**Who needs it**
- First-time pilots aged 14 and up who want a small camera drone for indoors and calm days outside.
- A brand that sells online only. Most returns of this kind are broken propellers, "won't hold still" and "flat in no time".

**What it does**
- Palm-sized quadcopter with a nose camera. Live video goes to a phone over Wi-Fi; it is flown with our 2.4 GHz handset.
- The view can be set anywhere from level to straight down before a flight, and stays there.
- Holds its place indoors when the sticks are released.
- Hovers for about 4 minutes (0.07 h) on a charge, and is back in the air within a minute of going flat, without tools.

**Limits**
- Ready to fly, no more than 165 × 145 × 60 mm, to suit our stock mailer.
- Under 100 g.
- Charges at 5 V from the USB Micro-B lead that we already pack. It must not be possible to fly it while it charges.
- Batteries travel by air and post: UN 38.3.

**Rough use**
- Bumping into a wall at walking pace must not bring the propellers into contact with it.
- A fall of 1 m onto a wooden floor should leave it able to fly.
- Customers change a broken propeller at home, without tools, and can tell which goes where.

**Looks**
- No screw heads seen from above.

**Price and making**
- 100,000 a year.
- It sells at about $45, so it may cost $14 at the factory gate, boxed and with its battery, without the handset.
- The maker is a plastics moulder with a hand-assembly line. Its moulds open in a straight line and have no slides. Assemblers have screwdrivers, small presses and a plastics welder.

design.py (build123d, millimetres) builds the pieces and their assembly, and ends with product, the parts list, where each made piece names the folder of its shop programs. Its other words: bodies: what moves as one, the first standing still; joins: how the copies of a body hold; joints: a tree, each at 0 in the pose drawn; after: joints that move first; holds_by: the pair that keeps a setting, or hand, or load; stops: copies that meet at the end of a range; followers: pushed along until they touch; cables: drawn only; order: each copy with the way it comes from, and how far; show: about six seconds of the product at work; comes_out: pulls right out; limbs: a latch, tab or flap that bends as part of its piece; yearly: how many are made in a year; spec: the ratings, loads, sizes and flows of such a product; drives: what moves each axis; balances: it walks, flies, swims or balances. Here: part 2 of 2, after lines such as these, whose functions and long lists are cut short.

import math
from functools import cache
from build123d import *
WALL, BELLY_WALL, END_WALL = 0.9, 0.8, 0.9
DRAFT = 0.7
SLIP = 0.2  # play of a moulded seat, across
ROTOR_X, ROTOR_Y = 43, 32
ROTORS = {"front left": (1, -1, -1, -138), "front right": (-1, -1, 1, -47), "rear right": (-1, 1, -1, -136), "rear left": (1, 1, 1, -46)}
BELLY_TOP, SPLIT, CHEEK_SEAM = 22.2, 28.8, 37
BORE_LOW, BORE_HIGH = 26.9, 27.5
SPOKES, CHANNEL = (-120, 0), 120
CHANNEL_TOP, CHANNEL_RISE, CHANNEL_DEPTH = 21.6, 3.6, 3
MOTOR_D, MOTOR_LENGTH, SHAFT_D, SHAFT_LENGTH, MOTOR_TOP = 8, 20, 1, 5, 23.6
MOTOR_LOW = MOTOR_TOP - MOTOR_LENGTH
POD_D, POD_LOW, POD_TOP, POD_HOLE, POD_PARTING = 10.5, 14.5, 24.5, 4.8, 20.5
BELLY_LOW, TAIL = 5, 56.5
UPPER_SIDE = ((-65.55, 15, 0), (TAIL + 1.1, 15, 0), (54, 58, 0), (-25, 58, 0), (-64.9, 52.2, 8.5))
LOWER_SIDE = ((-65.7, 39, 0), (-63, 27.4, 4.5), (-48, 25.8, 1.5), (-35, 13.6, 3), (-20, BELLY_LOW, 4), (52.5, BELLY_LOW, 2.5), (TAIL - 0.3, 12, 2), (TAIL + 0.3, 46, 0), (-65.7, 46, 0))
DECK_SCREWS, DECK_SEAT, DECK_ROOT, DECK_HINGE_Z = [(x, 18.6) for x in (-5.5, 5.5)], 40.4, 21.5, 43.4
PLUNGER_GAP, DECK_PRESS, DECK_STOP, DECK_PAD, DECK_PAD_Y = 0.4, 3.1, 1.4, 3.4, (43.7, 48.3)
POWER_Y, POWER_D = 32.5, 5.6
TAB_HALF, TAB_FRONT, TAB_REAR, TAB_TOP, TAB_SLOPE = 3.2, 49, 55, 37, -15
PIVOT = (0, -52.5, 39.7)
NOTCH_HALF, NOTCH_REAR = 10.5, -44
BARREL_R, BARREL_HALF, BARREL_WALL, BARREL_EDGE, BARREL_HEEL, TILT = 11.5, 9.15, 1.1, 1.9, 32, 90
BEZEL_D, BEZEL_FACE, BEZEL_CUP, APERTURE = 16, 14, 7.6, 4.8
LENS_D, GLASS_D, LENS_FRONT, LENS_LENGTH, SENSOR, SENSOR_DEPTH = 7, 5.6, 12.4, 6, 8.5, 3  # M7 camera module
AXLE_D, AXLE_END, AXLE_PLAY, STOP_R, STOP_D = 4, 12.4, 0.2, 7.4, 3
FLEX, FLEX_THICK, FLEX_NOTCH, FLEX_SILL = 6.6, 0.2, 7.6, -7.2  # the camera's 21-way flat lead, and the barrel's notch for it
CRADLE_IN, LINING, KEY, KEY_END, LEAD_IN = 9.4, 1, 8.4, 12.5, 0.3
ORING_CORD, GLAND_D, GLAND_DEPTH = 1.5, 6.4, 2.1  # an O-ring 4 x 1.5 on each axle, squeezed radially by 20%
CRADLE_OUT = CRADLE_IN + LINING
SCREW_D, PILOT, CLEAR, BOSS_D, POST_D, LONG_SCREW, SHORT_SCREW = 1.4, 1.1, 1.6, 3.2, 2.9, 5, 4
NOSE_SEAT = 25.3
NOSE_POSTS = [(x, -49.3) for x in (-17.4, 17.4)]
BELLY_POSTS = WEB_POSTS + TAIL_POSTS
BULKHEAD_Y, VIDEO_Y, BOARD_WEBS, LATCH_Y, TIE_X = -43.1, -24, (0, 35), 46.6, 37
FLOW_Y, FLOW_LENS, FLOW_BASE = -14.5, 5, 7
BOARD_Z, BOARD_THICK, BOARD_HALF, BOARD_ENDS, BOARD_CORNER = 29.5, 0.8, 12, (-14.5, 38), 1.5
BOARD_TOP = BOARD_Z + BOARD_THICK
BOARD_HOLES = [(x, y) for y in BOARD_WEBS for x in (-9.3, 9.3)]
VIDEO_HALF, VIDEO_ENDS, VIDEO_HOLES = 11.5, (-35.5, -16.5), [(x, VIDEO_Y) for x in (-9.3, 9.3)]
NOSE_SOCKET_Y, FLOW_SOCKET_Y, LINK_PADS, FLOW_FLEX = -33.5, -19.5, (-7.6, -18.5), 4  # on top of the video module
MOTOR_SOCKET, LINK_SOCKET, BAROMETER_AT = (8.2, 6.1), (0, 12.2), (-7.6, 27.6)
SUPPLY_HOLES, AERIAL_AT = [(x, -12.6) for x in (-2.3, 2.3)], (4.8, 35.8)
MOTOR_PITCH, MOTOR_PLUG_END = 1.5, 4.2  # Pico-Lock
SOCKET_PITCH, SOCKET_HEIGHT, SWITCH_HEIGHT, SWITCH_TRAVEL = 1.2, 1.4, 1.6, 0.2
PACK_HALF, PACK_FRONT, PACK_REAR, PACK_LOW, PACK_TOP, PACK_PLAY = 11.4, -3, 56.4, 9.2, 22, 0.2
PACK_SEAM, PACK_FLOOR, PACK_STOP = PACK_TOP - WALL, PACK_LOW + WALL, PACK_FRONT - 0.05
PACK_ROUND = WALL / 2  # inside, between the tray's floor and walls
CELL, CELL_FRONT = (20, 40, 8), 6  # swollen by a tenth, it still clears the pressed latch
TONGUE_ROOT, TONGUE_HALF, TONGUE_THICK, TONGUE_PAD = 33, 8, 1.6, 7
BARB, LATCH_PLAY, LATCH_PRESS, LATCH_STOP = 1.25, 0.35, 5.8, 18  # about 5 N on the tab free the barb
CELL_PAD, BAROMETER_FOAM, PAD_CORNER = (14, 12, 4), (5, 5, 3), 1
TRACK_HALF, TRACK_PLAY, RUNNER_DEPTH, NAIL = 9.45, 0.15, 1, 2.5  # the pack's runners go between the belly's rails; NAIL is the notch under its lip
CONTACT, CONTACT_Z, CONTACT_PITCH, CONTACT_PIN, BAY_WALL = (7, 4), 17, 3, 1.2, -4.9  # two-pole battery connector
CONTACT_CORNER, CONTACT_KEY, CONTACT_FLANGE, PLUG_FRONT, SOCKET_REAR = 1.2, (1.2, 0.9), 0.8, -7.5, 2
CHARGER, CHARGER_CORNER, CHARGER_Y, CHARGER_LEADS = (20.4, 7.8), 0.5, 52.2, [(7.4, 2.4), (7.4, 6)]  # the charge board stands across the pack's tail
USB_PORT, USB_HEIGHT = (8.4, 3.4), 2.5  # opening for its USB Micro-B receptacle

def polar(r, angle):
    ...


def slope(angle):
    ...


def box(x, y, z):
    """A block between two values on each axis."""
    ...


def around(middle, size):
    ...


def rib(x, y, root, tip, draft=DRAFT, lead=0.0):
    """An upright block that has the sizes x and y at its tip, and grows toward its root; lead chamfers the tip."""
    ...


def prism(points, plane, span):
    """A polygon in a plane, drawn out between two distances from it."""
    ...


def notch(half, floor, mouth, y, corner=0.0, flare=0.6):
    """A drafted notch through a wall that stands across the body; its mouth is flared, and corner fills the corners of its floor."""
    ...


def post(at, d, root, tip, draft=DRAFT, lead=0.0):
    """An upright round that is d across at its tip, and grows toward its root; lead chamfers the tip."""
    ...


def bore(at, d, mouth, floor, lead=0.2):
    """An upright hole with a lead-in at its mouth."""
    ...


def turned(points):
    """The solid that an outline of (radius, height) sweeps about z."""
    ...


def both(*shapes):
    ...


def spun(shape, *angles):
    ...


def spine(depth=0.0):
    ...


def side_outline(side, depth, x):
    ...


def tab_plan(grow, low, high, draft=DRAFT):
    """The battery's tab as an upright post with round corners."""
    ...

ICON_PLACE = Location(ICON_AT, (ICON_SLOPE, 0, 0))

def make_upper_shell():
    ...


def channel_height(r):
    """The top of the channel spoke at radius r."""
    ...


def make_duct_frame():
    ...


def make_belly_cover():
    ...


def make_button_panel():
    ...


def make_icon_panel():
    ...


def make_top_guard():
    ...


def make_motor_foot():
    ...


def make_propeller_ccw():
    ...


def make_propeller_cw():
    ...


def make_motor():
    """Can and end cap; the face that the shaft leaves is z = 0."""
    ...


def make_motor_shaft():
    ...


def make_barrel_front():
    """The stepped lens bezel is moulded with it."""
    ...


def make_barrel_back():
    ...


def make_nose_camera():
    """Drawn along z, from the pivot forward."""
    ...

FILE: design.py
def make_camera_lens():
    r = APERTURE / 2 - 0.2
    with BuildPart() as lens:
        with BuildSketch(Plane.XZ):
            with BuildLine():
                Polyline((0, LENS_FRONT + 0.8), (0, LENS_FRONT - 0.8), (GLASS_D / 2, LENS_FRONT - 0.8), (GLASS_D / 2, LENS_FRONT), (r, LENS_FRONT), (r, LENS_FRONT + 0.1))
                RadiusArc((0, LENS_FRONT + 0.8), (r, LENS_FRONT + 0.1), 3.9)
            make_face()
        revolve(axis=Axis.Z)
    return lens.part


@cache
def make_cradle_left():
    """The black lining of the nose, drawn in place."""
    _, y, z = PIVOT
    axis, rear = Plane((CRADLE_IN, y, z), (0, 1, 0), (1, 0, 0)), NOTCH_REAR - 0.1
    with BuildPart() as cradle:
        # its back edge bears on the bulkhead below and on the roof above; the outer edge is chamfered to enter between the cheeks
        for side, back, heights in ((LOWER_SIDE, BULKHEAD_Y - LINING / 2, (NOSE_SEAT + 0.6, CHEEK_SEAM)), (UPPER_SIDE, rear, (CHEEK_SEAM, 60))):
            steps = [(0.15, CRADLE_IN), (0.15, CRADLE_OUT - LEAD_IN), (0.15 + LEAD_IN, CRADLE_OUT)]
            add(Solid.make_loft([side_outline(side, *step) for step in steps], ruled=True) & box((0, 20), (-80, back), heights))
        add(box((0, CRADLE_OUT), (rear - LINING, rear), (z + 10.1, 60)))
        add(spine(0.1), mode=Mode.INTERSECT)
        # eight-sided key, bearing, the O-ring's bore and slot for the stop pin; the ring's grip keeps the cradle on its axle
        with BuildSketch(axis.offset(LINING)):
            RegularPolygon(KEY / 2, 8, major_radius=False, rotation=22.5)
        extrude(amount=KEY_END - CRADLE_OUT)
        add([axis * bore((0, 0), GLAND_D, 0, GLAND_DEPTH, LEAD_IN), axis * bore((0, 0), AXLE_D + AXLE_PLAY, GLAND_DEPTH, 5)], mode=Mode.SUBTRACT)
        with BuildSketch(axis):
            spare = math.degrees(AXLE_PLAY / STOP_R)
            SlotArc(Edge.make_circle(STOP_R, start_angle=90 + spare, end_angle=90 + TILT - spare), STOP_D + 2 * AXLE_PLAY)
        extrude(amount=LINING, mode=Mode.SUBTRACT)
    return cradle.part


def make_cradle_right():
    with BuildPart() as cradle:
        add(mirror(make_cradle_left(), Plane.YZ, mode=Mode.PRIVATE))
    return cradle.part


def make_friction_ring():
    with BuildPart() as ring:
        Torus((AXLE_D + ORING_CORD) / 2, ORING_CORD / 2)
    return ring.part



def pack_plan(grow=0.0):
    with BuildSketch() as plan:
        with Locations((0, (PACK_FRONT + PACK_REAR) / 2)):
            RectangleRounded(2 * (PACK_HALF + grow), PACK_REAR - PACK_FRONT + 2 * grow, 1.5 + grow)
    return plan.sketch


def socket_notch():
    return notch((CONTACT[0] + SLIP) / 2, CONTACT_Z - CONTACT[1] / 2, PACK_SEAM, around(PACK_FRONT, 3), CONTACT_CORNER, LEAD_IN)


@cache
def make_battery_tray():
    root, side, charger_top = PACK_LOW + 0.5, TRACK_HALF - TRACK_PLAY, PACK_FLOOR + CHARGER[1]
    with BuildPart() as tray:
        extrude(Plane.XY.offset(PACK_SEAM) * pack_plan(), amount=PACK_LOW - PACK_SEAM, taper=DRAFT)
        fillet(tray.edges().group_by(Axis.Z)[0], PACK_ROUND + WALL)
        extrude(Plane.XY.offset(PACK_SEAM) * pack_plan(-WALL), amount=PACK_FLOOR - PACK_SEAM, taper=DRAFT, mode=Mode.SUBTRACT)
        fillet(tray.edges().filter_by_position(Axis.Z, PACK_FLOOR - 0.01, PACK_FLOOR + 0.01), PACK_ROUND)
        add(socket_notch(), mode=Mode.SUBTRACT)
        # ribs: behind the socket's flanges, behind the cell, ahead of the charge board, and behind it, where they also stop the latch
        add(both(rib(around((CONTACT[0] + WALL) / 2 + SLIP, WALL), (PACK_FRONT + WALL + 1.2, CELL_FRONT - 2.5), root, CONTACT_Z + CONTACT[1] / 2, lead=0.2)))
        add(rib(around(0, 14), around(CELL_FRONT + CELL[1] + 0.7, WALL), root, PACK_FLOOR + 4, lead=0.2))
        ahead = CHARGER_Y - BOARD_THICK - SLIP
        add(both(rib((CHARGER[0] / 2 - WALL, PACK_HALF - 0.6), (ahead - WALL, ahead), root, charger_top, lead=0.2)))
        add(both(rib(around(TAB_HALF + 1.6, WALL), (CHARGER_Y + SLIP, PACK_REAR - 0.6), root, LATCH_STOP, lead=0.2)))
        # two runners with tapered noses, and a lip between them to pull the pack out by
        plan = [(side - WALL, PACK_FRONT + 2), (side - 0.4, PACK_FRONT + 2), (side, PACK_FRONT + 5), (side, PACK_REAR - 0.8), (side - WALL, PACK_REAR - 0.8)]
        ramp = [(PACK_FRONT + 2, root), (PACK_FRONT + 2, PACK_LOW), (PACK_FRONT + 4, PACK_LOW - RUNNER_DEPTH), (PACK_REAR, PACK_LOW - RUNNER_DEPTH), (PACK_REAR, root)]
        add(both(prism(plan, Plane.XY, (0, root)) & prism(ramp, Plane.YZ, (0, PACK_HALF))))
        add(box((WALL - side, side - WALL), (PACK_REAR - 0.8 - WALL, PACK_REAR - 0.8), (PACK_LOW - RUNNER_DEPTH, root)))
        # the charging port looks down, so that the pack is only charged outside the drone
        with BuildSketch(Plane.XY.offset(PACK_LOW)):
            with Locations((0, CHARGER_Y - BOARD_THICK - USB_HEIGHT / 2)):
                RectangleRounded(*USB_PORT, 0.5)
        extrude(amount=WALL, mode=Mode.SUBTRACT)
    return tray.part


TAB_PLANE = Plane((0, (TAB_FRONT + TAB_REAR) / 2, TAB_TOP), (1, 0, 0), (0, -slope(TAB_SLOPE), 1))


@cache
def make_battery_lid():
    catch, under, rim = LATCH_Y - WALL / 2 - LATCH_PLAY, PACK_TOP - TONGUE_THICK, PACK_HALF - WALL - 0.1
    with BuildPart() as lid:
        extrude(Plane.XY.offset(PACK_SEAM) * pack_plan(), amount=WALL)
        add(prism([(PACK_FRONT, PACK_TOP - 0.4), (PACK_FRONT + 1, PACK_TOP), (PACK_FRONT, PACK_TOP)], Plane.YZ, (-20, 20)), mode=Mode.SUBTRACT)  # bevelled nose
        # the latch: a thick tongue on a thick root, with a barb, and the hollow tab at its end
        pad = TONGUE_ROOT - TONGUE_PAD
        add(prism([(pad, PACK_SEAM), (pad + 2, under), (TONGUE_ROOT, under), (TONGUE_ROOT, PACK_SEAM)], Plane.YZ, (-rim, rim)))
        add(box(around(0, 2 * TONGUE_HALF), (TONGUE_ROOT, TAB_REAR), (under, PACK_TOP)))
        add(both(box((TONGUE_HALF, TONGUE_HALF + 1), (TONGUE_ROOT, 60), (0, 30))), mode=Mode.SUBTRACT)
        add(box(around(0, 2 * TONGUE_HALF + 1), (TAB_REAR, 60), (0, 30)), mode=Mode.SUBTRACT)
        add(split(tab_plan(-0.15, PACK_SEAM, TAB_TOP + 2), TAB_PLANE, Keep.BOTTOM, mode=Mode.PRIVATE))
        add(split(tab_plan(-0.2 - WALL, under - 1, TAB_TOP + 2), TAB_PLANE.offset(-WALL), Keep.BOTTOM, mode=Mode.PRIVATE), mode=Mode.SUBTRACT)
        with BuildSketch(Plane.YZ):
            Polygon((catch - 3.6, PACK_TOP), (catch, PACK_TOP), (catch, PACK_TOP + BARB), (catch - 0.6, PACK_TOP + BARB), align=None)
        extrude(amount=TAB_HALF - 0.5, both=True)
        # lips locate it both ways in the tray; the rear ones hold the charge board down, and a finger the socket
        add(both(rib((rim - WALL, rim), (PACK_FRONT + 2, PACK_FRONT + 8), PACK_SEAM, PACK_SEAM - 1.2, lead=0.2)))
        add(both(rib((CONTACT[0] / 2 + 2.5, rim - 2), (PACK_FRONT + WALL + 0.1, PACK_FRONT + 2 * WALL + 0.1), PACK_SEAM, PACK_SEAM - 1.2, lead=0.2)))
        add(both(rib((TONGUE_HALF + 1.15, rim - 0.1), (CHARGER_Y - 2, PACK_REAR - WALL - 0.25), PACK_SEAM, PACK_FLOOR + CHARGER[1] + 0.1, lead=0.2)))
        add(rib(around(0, CONTACT[0] - 0.1), (PACK_FRONT + 0.05, PACK_FRONT + WALL + 0.05), PACK_SEAM, CONTACT_Z + CONTACT[1] / 2 + SLIP))
    return lid.part


def make_charge_board():
    """The receptacle's mouth is at the edge y = 0."""
    with BuildPart() as board:
        with BuildSketch():
            with Locations((0, CHARGER[1] / 2)):
                RectangleRounded(*CHARGER, CHARGER_CORNER)
        extrude(amount=BOARD_THICK)
    return board.part


def make_cell():
    with BuildPart() as cell:
        add(box(around(0, CELL[0]), (0, CELL[1]), (0, CELL[2])))
        fillet(cell.edges().filter_by(Axis.Y), 1.5)
        add(box(around(0, CELL[0] - 2), (-2.2, 0), (0.8, CELL[2] - 0.2)))  # protection board, taped on
    return cell.part


def make_cell_pad():
    with BuildPart() as pad:
        with BuildSketch():
            RectangleRounded(*CELL_PAD[:2], PAD_CORNER)
        extrude(amount=CELL_PAD[2])
    return pad.part


def contact_body(ends, flanges, way):
    """A connector's housing with flanges. Two corners are cut off, above (1) or below (-1), so that it seats only one way up."""
    half, high = CONTACT[0] / 2, way * CONTACT[1] / 2
    left = [(half, -high), (half, high - way * CONTACT_CORNER), (half - CONTACT_CORNER, high)]
    with BuildPart() as body:
        add(prism([*left, *((-x, z) for x, z in reversed(left))], Plane.XZ, (-ends[0], -ends[1])))
        add([rib(around(0, CONTACT[0] + 2 * CONTACT_FLANGE), y, -high, high, 0, 0.25) for y in flanges])
    return body.part


def toward_pack(shape):
    """Turns what is drawn along z from the plug's face to point into the pack; its y becomes the depth below the pins."""
    return shape.rotate(Axis.X, -90).translate((0, PACK_FRONT - SLIP, 0))


def make_pack_socket():
    """Its mouths are coned, so that pins and key find them from 0.7 off centre."""
    groove = CONTACT_KEY[0] / 2 + SLIP
    with BuildPart() as socket:
        add(contact_body((PACK_FRONT, SOCKET_REAR), [(PACK_FRONT + WALL + 0.15, PACK_FRONT + WALL + 1)], -1))
        add([toward_pack(bore((x, 0), CONTACT_PIN + 0.04, SLIP, 4.2, 0.5)) for x in around(0, CONTACT_PITCH)], mode=Mode.SUBTRACT)
        left = [(groove + 0.5, PACK_FRONT), (groove, PACK_FRONT + 0.6), (groove, SOCKET_REAR - 0.4)]
        add(prism([*left, *((-x, y) for x, y in reversed(left))], Plane.XY, (CONTACT[1] / 2 - CONTACT_KEY[1] - 0.4, CONTACT[1])), mode=Mode.SUBTRACT)
    return socket.part


def make_bay_plug():
    """The key above its pins is longer than they are: the halves don't make contact the wrong way round."""
    with BuildPart() as plug:
        add(contact_body((PLUG_FRONT, PACK_FRONT - SLIP), [(BAY_WALL - 1.5, BAY_WALL - 0.65), (BAY_WALL + 0.65, BAY_WALL + 1.5)], 1))
        add([toward_pack(post((x, 0), CONTACT_PIN, 0, 3.8, 0, 0.4)) for x in around(0, CONTACT_PITCH)])
        add(toward_pack(rib(around(0, CONTACT_KEY[0]), (-CONTACT[1] / 2, CONTACT_KEY[1] - CONTACT[1] / 2), 0, 4.5, 0, 0.3)))
    return plug.part



def make_flight_board():
    with BuildPart() as board:
        with BuildSketch():
            with Locations((0, sum(BOARD_ENDS) / 2)):
                RectangleRounded(2 * BOARD_HALF, BOARD_ENDS[1] - BOARD_ENDS[0], BOARD_CORNER)
            with Locations(*BOARD_HOLES):
                Circle(CLEAR / 2, mode=Mode.SUBTRACT)
        extrude(amount=BOARD_THICK)
    return board.part


def make_video_module():
    """Both cameras' sockets are on top, and take their leads from above."""
    with BuildPart() as module:
        with BuildSketch():
            with Locations((0, sum(VIDEO_ENDS) / 2)):
                RectangleRounded(2 * VIDEO_HALF, VIDEO_ENDS[1] - VIDEO_ENDS[0], 1)
            with Locations(*VIDEO_HOLES):
                Circle(CLEAR / 2, mode=Mode.SUBTRACT)
        extrude(amount=BOARD_THICK)
        add(box(around(0, 11), around(sum(VIDEO_ENDS) / 2 - 0.5, 9), (BOARD_THICK, 2.2)))
        for y, flex in ((NOSE_SOCKET_Y, FLEX), (FLOW_SOCKET_Y, FLOW_FLEX)):
            add(box(around(0, flex + 2.4), around(y, 3), (BOARD_THICK, 2.6)))
            add(box(around(0, flex + SLIP), around(y, 2 * FLEX_THICK), (BOARD_THICK + 0.3, 3)), mode=Mode.SUBTRACT)
    return module.part


def make_flow_camera():
    with BuildPart() as camera:
        add(box(around(0, FLOW_BASE), around(0, FLOW_BASE), (0, 2)))
        add(post((0, 0), FLOW_LENS, 0, -2.9, 0, 0.2))
    return camera.part


def make_motor_socket():
    """A two-way Pico-Lock header; its plug comes from -y, and a rib in one corner keys it."""
    with BuildPart() as header:
        add(box(around(0, 6.75), (-3.3, 2.8), (0, 2)))
        add(box(around(0, 4.76), (-3.3, 1.6), (0.2, 1.7)), mode=Mode.SUBTRACT)
        add(box((1.9, 2.4), (-3.3, 1.6), (0.2, 0.6)))
    return header.part


def make_motor_plug():
    with BuildPart() as housing:
        add(box(around(0, 4.8), (-MOTOR_PLUG_END, 1.6), (0.2, 1.7)))
        add(box((1.85, 2.4), (-MOTOR_PLUG_END, 1.6), (0.2, 0.65)), mode=Mode.SUBTRACT)
    return housing.part


def make_link_socket():
    """A four-way Pico-EZmate header; its leads leave toward -y."""
    half = 1.5 * SOCKET_PITCH + 1.5
    with BuildPart() as header:
        add(box((-half, half), (-2.5, 2), (0, SOCKET_HEIGHT)))
        add(box((0.52 - half, half - 0.52), (-2.08, 1.38), (0.2, 2)), mode=Mode.SUBTRACT)
        add(box((0.7 - half, half - 0.7), (-2.5, 0), (0.6, 2)), mode=Mode.SUBTRACT)
    return header.part


def make_link_plug():
    with BuildPart() as housing:
        add(box(around(0, 3 * SOCKET_PITCH + 2), (-2.1, 1.4), (0.2, SOCKET_HEIGHT + 0.15)))
    return housing.part


def make_power_switch():
    with BuildPart() as switch:
        add(box(around(0, 3), around(0, 2.5), (0, 1.2)))
        add(post((0, 0), 1.56, 1.2, 0.7 - SWITCH_TRAVEL, 0), mode=Mode.SUBTRACT)
    return switch.part


def make_switch_button():
    with BuildPart() as button:
        add(post((0, 0), 1.5, 0.7, SWITCH_HEIGHT, 0))
    return button.part


def make_barometer():
    with BuildPart() as chip:
        add(box(around(0, 2), around(0, 2.5), (0, 1)))
    return chip.part


def make_barometer_foam():
    with BuildPart() as foam:
        with BuildSketch():
            RectangleRounded(*BAROMETER_FOAM[:2], PAD_CORNER)
        extrude(amount=BAROMETER_FOAM[2])
    return foam.part


def tapping_screw(length):
    r = SCREW_D / 2
    with BuildPart() as screw:
        add(turned([(0, -length), (0.15, -length), (r, 1.12 - length), (r, 0), (1.35, 0), (1.35, 0.67), (0.95, 1.16), (0, 1.16)]))
        add(spun(box(around(0, 1.5), around(0, 0.35), (0.55, 2)), 0, 90), mode=Mode.SUBTRACT)
    return screw.part


def make_long_screw():
    return tapping_screw(LONG_SCREW)


def make_short_screw():
    return tapping_screw(SHORT_SCREW)


# ---------------------------------------------------------------- places

def at_rotor(name, z, angle=0):
    side, end, *_ = ROTORS[name]
    return Location((side * ROTOR_X, end * ROTOR_Y, z), (0, 0, angle))


def outward(name):
    """The turn that carries a piece from the left side to this rotor's side."""
    return 0 if ROTORS[name][0] > 0 else 180


def toward_channel(name):
    """The turn that lays a foot's deep slot under this rotor's channel."""
    side, end, *_ = ROTORS[name]
    x, y = polar(1, CHANNEL)
    return round(math.degrees(math.atan2(-end * y, side * x))) - CHANNEL


def at_socket(name):
    side, end, *_ = ROTORS[name]
    return Location((side * MOTOR_SOCKET[0], end * MOTOR_SOCKET[1], BOARD_TOP), (0, 0, 90 * side))


CW, CCW = ([name for name, r in ROTORS.items() if r[2] == hand] for hand in (-1, 1))
AT_LENS = Location(PIVOT, (90, 0, 0))
AT_LINK = Location((*LINK_SOCKET, BOARD_TOP))
AT_SWITCH = Location((0, POWER_Y, BOARD_TOP))
AT_CHARGER = Location((0, CHARGER_Y, PACK_FLOOR), (90, 0, 0))

UP, DOWN, FORWARD, BACK = (0, 0, 1), (0, 0, -1), (0, -1, 0), (0, 1, 0)


# ---------------------------------------------------------------- wiring

def lead(d, finish, points, body="frame"):
    return {"d": d, "finish": f"{finish} plastic", "through": [[p[2] if len(p) > 2 else body, list(p[0]), list(p[1])] for p in points]}

def motor_leads(name):
    """From the end cap up the pod, along the channel, under the web and into the plug."""
    side, end, hand, _ = ROTORS[name]
    (ux, uy), rise, up_r = polar(1, CHANNEL), CHANNEL_RISE / (BORE_LOW - POD_D / 2), MOTOR_D / 2 + 0.5
    leads = []
    for way, colour in zip((-hand, hand), ("red", "blue") if hand < 0 else ("white", "black")):  # plus goes to pin 1
        off, out = 0.32 * way, (ux, uy, rise)
        on = lambda r, z: (ROTOR_X + r * ux - off * uy, -ROTOR_Y + r * uy + off * ux, z)
        in_channel = lambda r: on(r, channel_height(r) - WALL - 0.38)
        y, z = -MOTOR_SOCKET[1] - way * MOTOR_PITCH / 2, BOARD_TOP + 1
        points = [(on(up_r - 4, MOTOR_LOW), DOWN), (on(up_r - 2, MOTOR_LOW - 2), (ux, uy, 0)), (on(up_r, MOTOR_LOW), UP), (on(up_r, CHANNEL_TOP - 3.3), UP),
                  (in_channel(up_r + 2), out), (in_channel(BORE_HIGH + 0.8), out), ((25, y + 0.8, 25), (-1, 0, 0.35)), ((19, y, 28.5), (-1, 0, 0.6)),
                  ((MOTOR_SOCKET[0] + MOTOR_PLUG_END, y, z), (-1, 0, 0))]
        leads.append(lead(0.6, colour, [[(side * x, -end * y, z) for x, y, z in point] for point in points]))
    return leads


def wiring():
    _, y, z = PIVOT
    sensor, link, socket_top = y - LENS_FRONT + LENS_LENGTH + SENSOR_DEPTH, LINK_SOCKET[1] - 2.1, BOARD_Z + 2.6
    cables = [cable for name in ROTORS for cable in motor_leads(name)]
    # the bay plug's leads have 10 of slack, twice what it takes to draw the plug out of its fork
    for (x, hole_y), pin, colour in zip(SUPPLY_HOLES, around(0, CONTACT_PITCH), ("red", "black")):
        cables.append(lead(1.4, colour, [((pin, PLUG_FRONT, CONTACT_Z), FORWARD), ((pin, PLUG_FRONT - 6, CONTACT_Z - 2), FORWARD), ((x, hole_y - 5.2, CONTACT_Z + 2.4), UP),
                                         ((x, hole_y, BOARD_Z), UP)]))
        cables.append(lead(1.4, colour, [((pin, SOCKET_REAR, CONTACT_Z), BACK), ((pin, CELL_FRONT - 2.2, CONTACT_Z), BACK)], "battery"))
    # the charge board's pair runs over the cell's edge to its protection board
    over, face, guard_top = PACK_FLOOR + CELL[2] + 1, CHARGER_Y - BOARD_THICK, PACK_FLOOR + CELL[2] - 0.2
    for (x, up), run, colour in zip(CHARGER_LEADS, (CELL[0] / 2 - 0.9, CELL[0] / 2 - 1.7), ("black", "red")):
        cables.append(lead(0.6, colour, [((x, face, PACK_FLOOR + up), FORWARD), ((run - 0.6, face - 3, over - 1.9), UP), ((run, CELL_FRONT + CELL[1], over), FORWARD),
                                         ((run, CELL_FRONT + 1, over), FORWARD), ((run - 0.5, CELL_FRONT - 1.1, guard_top), DOWN)], "battery"))
    for k, colour in enumerate(("yellow", "white", "black", "red")):
        x = (k - 1.5) * SOCKET_PITCH
        cables.append(lead(0.6, colour, [((x, link, BOARD_TOP + 1), FORWARD), ((x, link - 10, BOARD_TOP + 5), (0, -1, 0.4)), ((x + LINK_PADS[0], LINK_PADS[1] + 5, BOARD_TOP + 7), FORWARD),
                                         ((x + LINK_PADS[0], LINK_PADS[1], BOARD_TOP), DOWN)]))
    # both flat leads keep to the middle plane, and bend only the easy way; the nose camera's arch pays out for the tilt
    cables.append(lead(FLEX_THICK, "orange", [((0, sensor, z - 2.5), BACK, "camera"), ((0, y + 2, z - 5.5), (0, 1, -0.8), "camera"), ((0, y + 8, z + FLEX_SILL - 1.6), BACK, "camera"),
                                              ((0, y + 13, z - 3), UP), ((0, y + 13.5, z + 4), UP), ((0, y + 16.5, z + 7), BACK), ((0, NOSE_SOCKET_Y, z + 3), DOWN), ((0, NOSE_SOCKET_Y, socket_top), DOWN)]))
    gap, flow_top = (VIDEO_ENDS[1] + BOARD_ENDS[0]) / 2, BELLY_LOW + BELLY_WALL + 4.4
    cables.append(lead(FLEX_THICK, "orange", [((0, FLOW_Y - 3, flow_top), UP), ((0, FLOW_Y - 6, CONTACT_Z), UP), ((0, FLOW_Y - 6, BELLY_TOP), UP), ((0, gap, BOARD_Z), UP), ((0, gap, socket_top + 5), UP),
                                              ((0, (gap + FLOW_SOCKET_Y) / 2, socket_top + 7), FORWARD), ((0, FLOW_SOCKET_Y, socket_top + 5), DOWN), ((0, FLOW_SOCKET_Y, socket_top), DOWN)]))
    cables.append(lead(0.6, "grey", [((*AERIAL_AT, BOARD_TOP), UP), ((AERIAL_AT[0] + 2, AERIAL_AT[1] - 4, BOARD_TOP + 5), FORWARD), ((9.5, 10, BOARD_TOP + 8), FORWARD)]))
    cables.append(lead(0.6, "grey", [((-8, VIDEO_Y - 6, BOARD_TOP), UP), ((-8, VIDEO_Y - 6, BOARD_TOP + 8), UP), ((-8, VIDEO_Y + 12, BOARD_TOP + 14), BACK)]))
    return cables


if __name__ == "__main__":
    motor, shaft, foot, guard = make_motor(), make_motor_shaft(), make_motor_foot(), make_top_guard()
    propeller_cw, propeller_ccw, ring = make_propeller_cw(), make_propeller_ccw(), make_friction_ring()
    motor_socket, motor_plug, long_screw, short_screw = make_motor_socket(), make_motor_plug(), make_long_screw(), make_short_screw()
    assembly = Compound(children=[
        Location() * make_duct_frame(),  # Duct frame-1
        Location() * make_upper_shell(),  # Upper shell-1
        Location() * make_belly_cover(),  # Belly cover-1
        Location() * make_button_panel(),  # Button panel-1
        ICON_PLACE * make_icon_panel(),  # Icon panel-1
        *[at_rotor(n, 0, outward(n)) * guard for n in ROTORS],  # Top guard
        *[at_rotor(n, 0, toward_channel(n)) * foot for n in ROTORS],  # Motor foot
        *[at_rotor(n, MOTOR_TOP) * motor for n in ROTORS],  # Motor
        *[at_rotor(n, MOTOR_TOP) * shaft for n in ROTORS],  # Motor shaft
        *[at_rotor(n, MOTOR_TOP, ROTORS[n][3]) * propeller_cw for n in CW],  # Propeller CW
        *[at_rotor(n, MOTOR_TOP, ROTORS[n][3]) * propeller_ccw for n in CCW],  # Propeller CCW
        Location(PIVOT) * make_barrel_front(),  # Barrel front-1
        Location(PIVOT) * make_barrel_back(),  # Barrel back-1
        AT_LENS * make_nose_camera(),  # Nose camera-1
        AT_LENS * make_camera_lens(),  # Camera lens-1
        Location() * make_cradle_left(),  # Cradle left-1
        Location() * make_cradle_right(),  # Cradle right-1
        *[Location((s * (CRADLE_IN + GLAND_DEPTH - ORING_CORD / 2 - SLIP), *PIVOT[1:]), (0, 90, 0)) * ring for s in (1, -1)],  # Friction ring
        Location() * make_battery_tray(),  # Battery tray-1
        Location() * make_battery_lid(),  # Battery lid-1
        Location((0, CELL_FRONT, PACK_FLOOR)) * make_cell(),  # Cell-1
        Location((0, CELL_FRONT + 7, PACK_FLOOR + CELL[2])) * make_cell_pad(),  # Cell pad-1
        AT_CHARGER * make_charge_board(),  # Charge board-1
        Location((0, 0, CONTACT_Z)) * make_pack_socket(),  # Pack socket-1
        Location((0, 0, CONTACT_Z)) * make_bay_plug(),  # Bay plug-1
        Location((0, 0, BOARD_Z)) * make_flight_board(),  # Flight board-1
        Location((0, 0, BOARD_Z)) * make_video_module(),  # Video module-1
        Location((0, FLOW_Y, BELLY_LOW + BELLY_WALL + 2.4)) * make_flow_camera(),  # Flow camera-1
        *[at_socket(n) * motor_socket for n in ROTORS],  # Motor socket
        *[at_socket(n) * motor_plug for n in ROTORS],  # Motor plug
        AT_LINK * make_link_socket(),  # Link socket-1
        AT_LINK * make_link_plug(),  # Link plug-1
        AT_SWITCH * make_power_switch(),  # Power switch-1
        AT_SWITCH * make_switch_button(),  # Switch button-1
        Location((*BAROMETER_AT, BOARD_TOP)) * make_barometer(),  # Barometer-1
        Location((*BAROMETER_AT, BOARD_TOP + 1)) * make_barometer_foam(),  # Barometer foam-1
        *[Location((*at, BELLY_TOP - BELLY_WALL), (180, 0, 0)) * long_screw for at in BELLY_POSTS],  # Long screw
        *[Location((*at, BOARD_TOP)) * short_screw for at in BOARD_HOLES + VIDEO_HOLES],  # Short screw
        *[Location((*at, NOSE_SEAT), (180, 0, 0)) * short_screw for at in NOSE_POSTS],  # Short screw
        *[Location((*at, DECK_SEAT - WALL), (180, 0, 0)) * short_screw for at in DECK_SCREWS],  # Short screw
    ])


def copies(name, count):
    return [f"{name}-{k + 1}" for k in range(count)]


def made(name, finish, material="ABS", **more):
    return {name: {"folder": name.lower().replace(" ", "_"), "material": material, "finish": finish, **more}}


def bought(name, what, finish, grams, material="PA6", **more):
    return {name: {"bought": what, "finish": finish, "material": material, "grams": grams, **more}}


def put(names, way, travel):
    return {"put": names if isinstance(names, list) else [names], "from": list(way), "travel": travel}


WHITE, BLACK = "#ececee plastic", "#141416 plastic"
MOTOR = "coreless brushed motor 8 x 20, 3.7 V, 63000 rpm (17000 Kv), shaft 1 x 5"
CAMERA = "camera module 1080p, M7 lens 120 deg, 3.3 V 0.3 W"
SWITCH = "tactile switch B3U-1000P, 1.5 N"
PROPELLER = {name: f"Propeller {hand}-{k + 1}" for hand, names in (("CW", CW), ("CCW", CCW)) for k, name in enumerate(names)}
NUMBER = {name: k + 1 for k, name in enumerate(ROTORS)}
# The motor has 0.35 ohm and 0.56 mN m/A; its lead, plug, transistor and shunt add 0.08 ohm, the pack and the main switch 0.06 ohm for all four.
# A propeller lifts 10 g for 0.5 mN m at 20000 rpm. Hovering takes 1 mN m at 28600 rpm. Full throttle lifts 33 g a rotor at 3.0 A on a full pack,
# and 29 g at 2.7 A and 34000 rpm on a half-charged one (3.82 V): 1.6 and 1.4 times the drone's weight.
RATED_TORQUE, PEAK_TORQUE, TOP_RPM = 0.0014, 0.0017, 34000  # N m on the shaft; the peak is that of the board's 3.2 A current limit

product = {
    "name": "Mini ducted camera quadcopter",
    "yearly": 100000,
    "pieces": {
        **made("Duct frame", WHITE), **made("Upper shell", WHITE), **made("Belly cover", WHITE, "PP"), **made("Button panel", WHITE),
        **made("Icon panel", BLACK, "PET"), **made("Top guard", WHITE, "PP"), **made("Motor foot", WHITE, "PP"),
        **made("Propeller CW", BLACK, "PA6"), **made("Propeller CCW", BLACK, "PA6"),  # nylon, as ABS won't fill blades this thin
        **made("Barrel front", BLACK), **made("Barrel back", BLACK), **made("Cradle left", BLACK), **made("Cradle right", BLACK),
        **made("Battery tray", WHITE), **made("Battery lid", WHITE), **made("Cell pad", "black foam", "foam"), **made("Barometer foam", "black foam", "foam"),
        **made("Flight board", "green", "FR4"), **made("Charge board", "green", "FR4"),
        **bought("Motor", MOTOR, "nickel", 4.9, "steel"), **bought("Motor shaft", MOTOR, "steel", 0.1, "steel"),
        # Cameras, video module and battery connector have the sizes of their kind, not of one catalogue part
        **bought("Nose camera", CAMERA, BLACK, 0.7), **bought("Camera lens", CAMERA, "#23305a plastic", 0.05, "glass"),
        **bought("Flow camera", "optical-flow camera module VGA, 70 deg, 3.3 V 0.1 W", BLACK, 0.3),
        **bought("Video module", "Wi-Fi video and optical-flow module, 3.7 V 1 W", "#1d4f8c plastic", 1.5, "FR4"),
        **bought("Cell", "LiPo pouch cell 802040, 3.7 V 450 mAh 30C, with 15 A protection board", "aluminium", 13, "aluminium"),
        **bought("Pack socket", "keyed two-pole battery socket, 1.2 mm contacts at 3 mm pitch, 15 A", BLACK, 0.25),
        **bought("Bay plug", "keyed two-pole battery plug, 1.2 mm pins at 3 mm pitch, 15 A", BLACK, 0.25),
        **bought("Motor socket", "Pico-Lock header 504050-0291, 3.5 A", BLACK, 0.08), **bought("Motor plug", "Pico-Lock plug 504051-0201, 3.5 A", WHITE, 0.04),
        **bought("Link socket", "Pico-EZmate header 78171-0004, 2 A", BLACK, 0.05), **bought("Link plug", "Pico-EZmate plug 78172-0004, 2 A", WHITE, 0.05),
        **bought("Power switch", SWITCH, "nickel", 0.02), **bought("Switch button", SWITCH, BLACK, 0.005),
        **bought("Barometer", "BMP280 pressure sensor, 3 V", "nickel", 0.01, "steel"),
        "Friction ring": {"bought": f"ORING {AXLE_D}x{ORING_CORD}"},
        "Long screw": {"bought": f"TAPPING {SCREW_D}x{LONG_SCREW}"},
        "Short screw": {"bought": f"TAPPING {SCREW_D}x{SHORT_SCREW}"},
    },
    "bodies": {
        "frame": ["Duct frame-1"],
        **{f"{name} rotor": [f"Motor shaft-{k}", PROPELLER[name]] for name, k in NUMBER.items()},
        "camera": ["Barrel front-1", "Barrel back-1", "Nose camera-1", "Camera lens-1", *copies("Friction ring", 2)],
        "battery": ["Battery tray-1", "Battery lid-1", "Cell-1", "Cell pad-1", "Charge board-1", "Pack socket-1"],
        "switch": ["Switch button-1"],
    },
    "joins": [
        *[[f"Motor-{k}", "Duct frame-1", "press"] for k in NUMBER.values()],
        *[[f"Motor foot-{k}", f"Motor-{k}", "press"] for k in NUMBER.values()],
        *[[PROPELLER[name], f"Motor shaft-{k}", "press"] for name, k in NUMBER.items()],
        *[[f"Top guard-{k}", "Upper shell-1", "snap"] for k in NUMBER.values()],
        *[[f"Motor socket-{k}", "Flight board-1", "solder"] for k in NUMBER.values()],
        *[[f"Motor plug-{k}", f"Motor socket-{k}", "press"] for k in NUMBER.values()],  # these and the link plug hold by their own locks
        ["Upper shell-1", "Duct frame-1", "press"],  # pegs keep the lips on the ducts; screws clamp the body
        ["Belly cover-1", "Duct frame-1", "press"],
        ["Icon panel-1", "Upper shell-1", "glue"],
        ["Barrel back-1", "Barrel front-1", "press"], ["Nose camera-1", "Barrel front-1", "press"],
        ["Flow camera-1", "Belly cover-1", "press"],
        ["Battery lid-1", "Battery tray-1", "weld"],  # ultrasonic; the bead that melts into the seam isn't drawn
        ["Cell pad-1", "Cell-1", "glue"],
        ["Link socket-1", "Flight board-1", "solder"], ["Link plug-1", "Link socket-1", "press"],
        ["Power switch-1", "Flight board-1", "solder"], ["Barometer-1", "Flight board-1", "solder"],
        ["Barometer foam-1", "Barometer-1", "glue"],  # the open-cell foam sticks by its rim to the board round the sensor, whose port stays free
    ],
    "joints": [
        *[{"name": f"{name} rotor", "type": "hinge", "on": "frame", "moves": f"{name} rotor", "at": [side * ROTOR_X, end * ROTOR_Y, MOTOR_TOP], "axis": [0, 0, hand]}
          for name, (side, end, hand, _) in ROTORS.items()],
        {"name": "camera tilt", "type": "hinge", "on": "frame", "moves": "camera", "at": list(PIVOT), "axis": [1, 0, 0], "range": [0, TILT],
         "holds_by": ["Friction ring-1", "Cradle left-1"]},
        {"name": "battery", "type": "slide", "on": "frame", "moves": "battery", "at": [0, PACK_FRONT, CONTACT_Z], "axis": [0, 1, 0], "range": [0, 60],
         "comes_out": True, "after": {"battery latch": LATCH_PRESS}, "holds_by": ["Battery lid-1", "Duct frame-1"]},
        {"name": "switch", "type": "slide", "on": "frame", "moves": "switch", "at": [0, POWER_Y, BOARD_TOP], "axis": [0, 0, -1], "range": [0, SWITCH_TRAVEL]},
    ],
    "followers": [{"joint": "switch", "between": ["Switch button-1", "power button"], "toward": -1}],
    "limbs": [
        {"name": "battery latch", "of": "Battery lid-1", "box": [[-TONGUE_HALF - 0.5, TONGUE_ROOT, PACK_TOP - TONGUE_THICK - 0.1], [TONGUE_HALF + 0.5, TAIL, TAB_TOP + 3]],
         "at": [0, TONGUE_ROOT, PACK_TOP - TONGUE_THICK / 2], "axis": [-1, 0, 0], "range": [0, LATCH_PRESS]},
        {"name": "power button", "of": "Button panel-1", "box": [[-12, DECK_ROOT, SPLIT], [12, TAIL, 50]],
         "at": [0, DECK_ROOT, DECK_HINGE_Z], "axis": [-1, 0, 0], "range": [0, DECK_PRESS]},
    ],
    "stops": [
        {"joint": "camera tilt", "at": 0, "between": ["Barrel back-1", "Cradle left-1"]},
        {"joint": "camera tilt", "at": TILT, "between": ["Barrel front-1", "Cradle left-1"]},
        {"joint": "battery", "at": 0, "between": ["Battery tray-1", "Duct frame-1"]},
    ],
    "drives": [{"joint": f"{name} rotor", "by": [f"Motor-{k}", f"Motor shaft-{k}"], "rated": RATED_TORQUE, "peak": PEAK_TORQUE, "speed": TOP_RPM * 6} for name, k in NUMBER.items()],
    "balances": True,
    # Rails and drivers:
    #   3.7 V, 6.2 A hovering and 12.5 A at most: cell and its protection > keyed pack socket and bay plug > red and black 20 AWG leads > J1 of the flight board
    #   > main switches Q5 (motors) and Q6 (all else).
    #   Stop: power switch SW1 toggles U6, which is fed through R18 and drives both through the soft-start resistor R6. A press cuts the motors without the controller's help, even past a shorted transistor.
    #   3.0 V, 60 mA: regulator U5 > controller U1, motion sensor U2, barometer U3, radio U4 with its wire aerial, current amplifier U7 and the two lights.
    #   3.7 V, 0.3 A: J6 > four-core link with the serial line > video module with its wire aerial.
    #   Motors, 3.2 A each at most: Q1 to Q4 (5 A) with flyback diodes (2 A mean) and shunts R14 to R17 > J2 to J5 (3.5 A, all with plus on pin 1) > a 28 AWG pair under each channel spoke
    #   (red and blue clockwise, white and black anticlockwise); the pairs are drawn untwisted
    #   Blocked rotor: U1 reads each shunt through U7 in every pulse, and shortens the pulses to hold 3.2 A. If that goes on for 0.1 s, U1 clears U6 to off.
    #   Nose camera and flow camera: one flat lead each, FLEX and FLOW_FLEX wide, into the video module.
    #   Charging, 5 V 0.25 A: USB Micro-B receptacle under the pack > charger U1 of the charge board, with its light > a pair to the cell's protection board.
    "cables": wiring(),
    "order": [
        put("Duct frame-1", UP, 10),
        *[put([f"Motor-{k}", f"Motor shaft-{k}"], DOWN, 20) for k in NUMBER.values()],
        put(copies("Motor foot", 4), DOWN, 12),
        {"group": "flight board", "steps": [
            put("Flight board-1", UP, 5), put([*copies("Motor socket", 4), "Link socket-1", "Barometer-1"], UP, 5),
            put(["Power switch-1", "Switch button-1"], UP, 5), put("Barometer foam-1", UP, 5)]},
        put("@flight board", UP, 20), put(copies("Short screw", 4), UP, 12),
        *[put(f"Motor plug-{k}", (ROTORS[name][0], 0, 0), 6) for name, k in NUMBER.items()],
        put("Bay plug-1", DOWN, 5),  # on the board's leads, with the frame on its back and still open
        {"group": "belly", "steps": [put("Belly cover-1", UP, 5), put("Flow camera-1", UP, 20)]},
        put("@belly", DOWN, 20),  # the flow camera's lead is still free, and stands up through the frame
        put("Video module-1", UP, 20), put(copies("Short screw", 6)[4:], UP, 12), put("Link plug-1", UP, 8),
        {"group": "camera", "steps": [
            put("Barrel front-1", UP, 5), put(["Nose camera-1", "Camera lens-1"], BACK, 16), put("Barrel back-1", BACK, 16),
            put("Friction ring-1", (1, 0, 0), 8), put("Friction ring-2", (-1, 0, 0), 8), put("Cradle left-1", (1, 0, 0), 16), put("Cradle right-1", (-1, 0, 0), 16)]},
        put("@camera", UP, 25),
        {"group": "shell", "steps": [put("Upper shell-1", UP, 5), put("Button panel-1", UP, 20), put(copies("Short screw", 10)[8:], DOWN, 20), put("Icon panel-1", UP, 5)]},
        put("@shell", UP, 35), put(copies("Short screw", 8)[6:], DOWN, 15), put(copies("Long screw", 4), DOWN, 25),
        put(list(PROPELLER.values()), UP, 12), put(copies("Top guard", 4), UP, 25),
        {"group": "pack", "steps": [put("Battery tray-1", UP, 5), put(["Cell-1", "Pack socket-1", "Charge board-1"], UP, 12), put("Cell pad-1", UP, 5), put("Battery lid-1", UP, 8)]},
        put("@pack", BACK, 65),
    ],
    "show": [
        {"move": {"power button": DECK_PRESS}, "seconds": 0.3}, {"move": {"power button": 0}, "seconds": 0.3},
        {"move": {f"{name} rotor": 720 for name in ROTORS}, "seconds": 1.2, "steady": True},
        {"move": {**{f"{name} rotor": 2880 for name in ROTORS}, "camera tilt": TILT}, "seconds": 2.2, "steady": True},
        {"move": {**{f"{name} rotor": 5040 for name in ROTORS}, "camera tilt": 0}, "seconds": 2.2, "steady": True},
    ],
    "spec": {"size": [148, 130, 54], "grams": 72, "volts": 3.7, "watts": 23, "run_hours": 0.07},
}
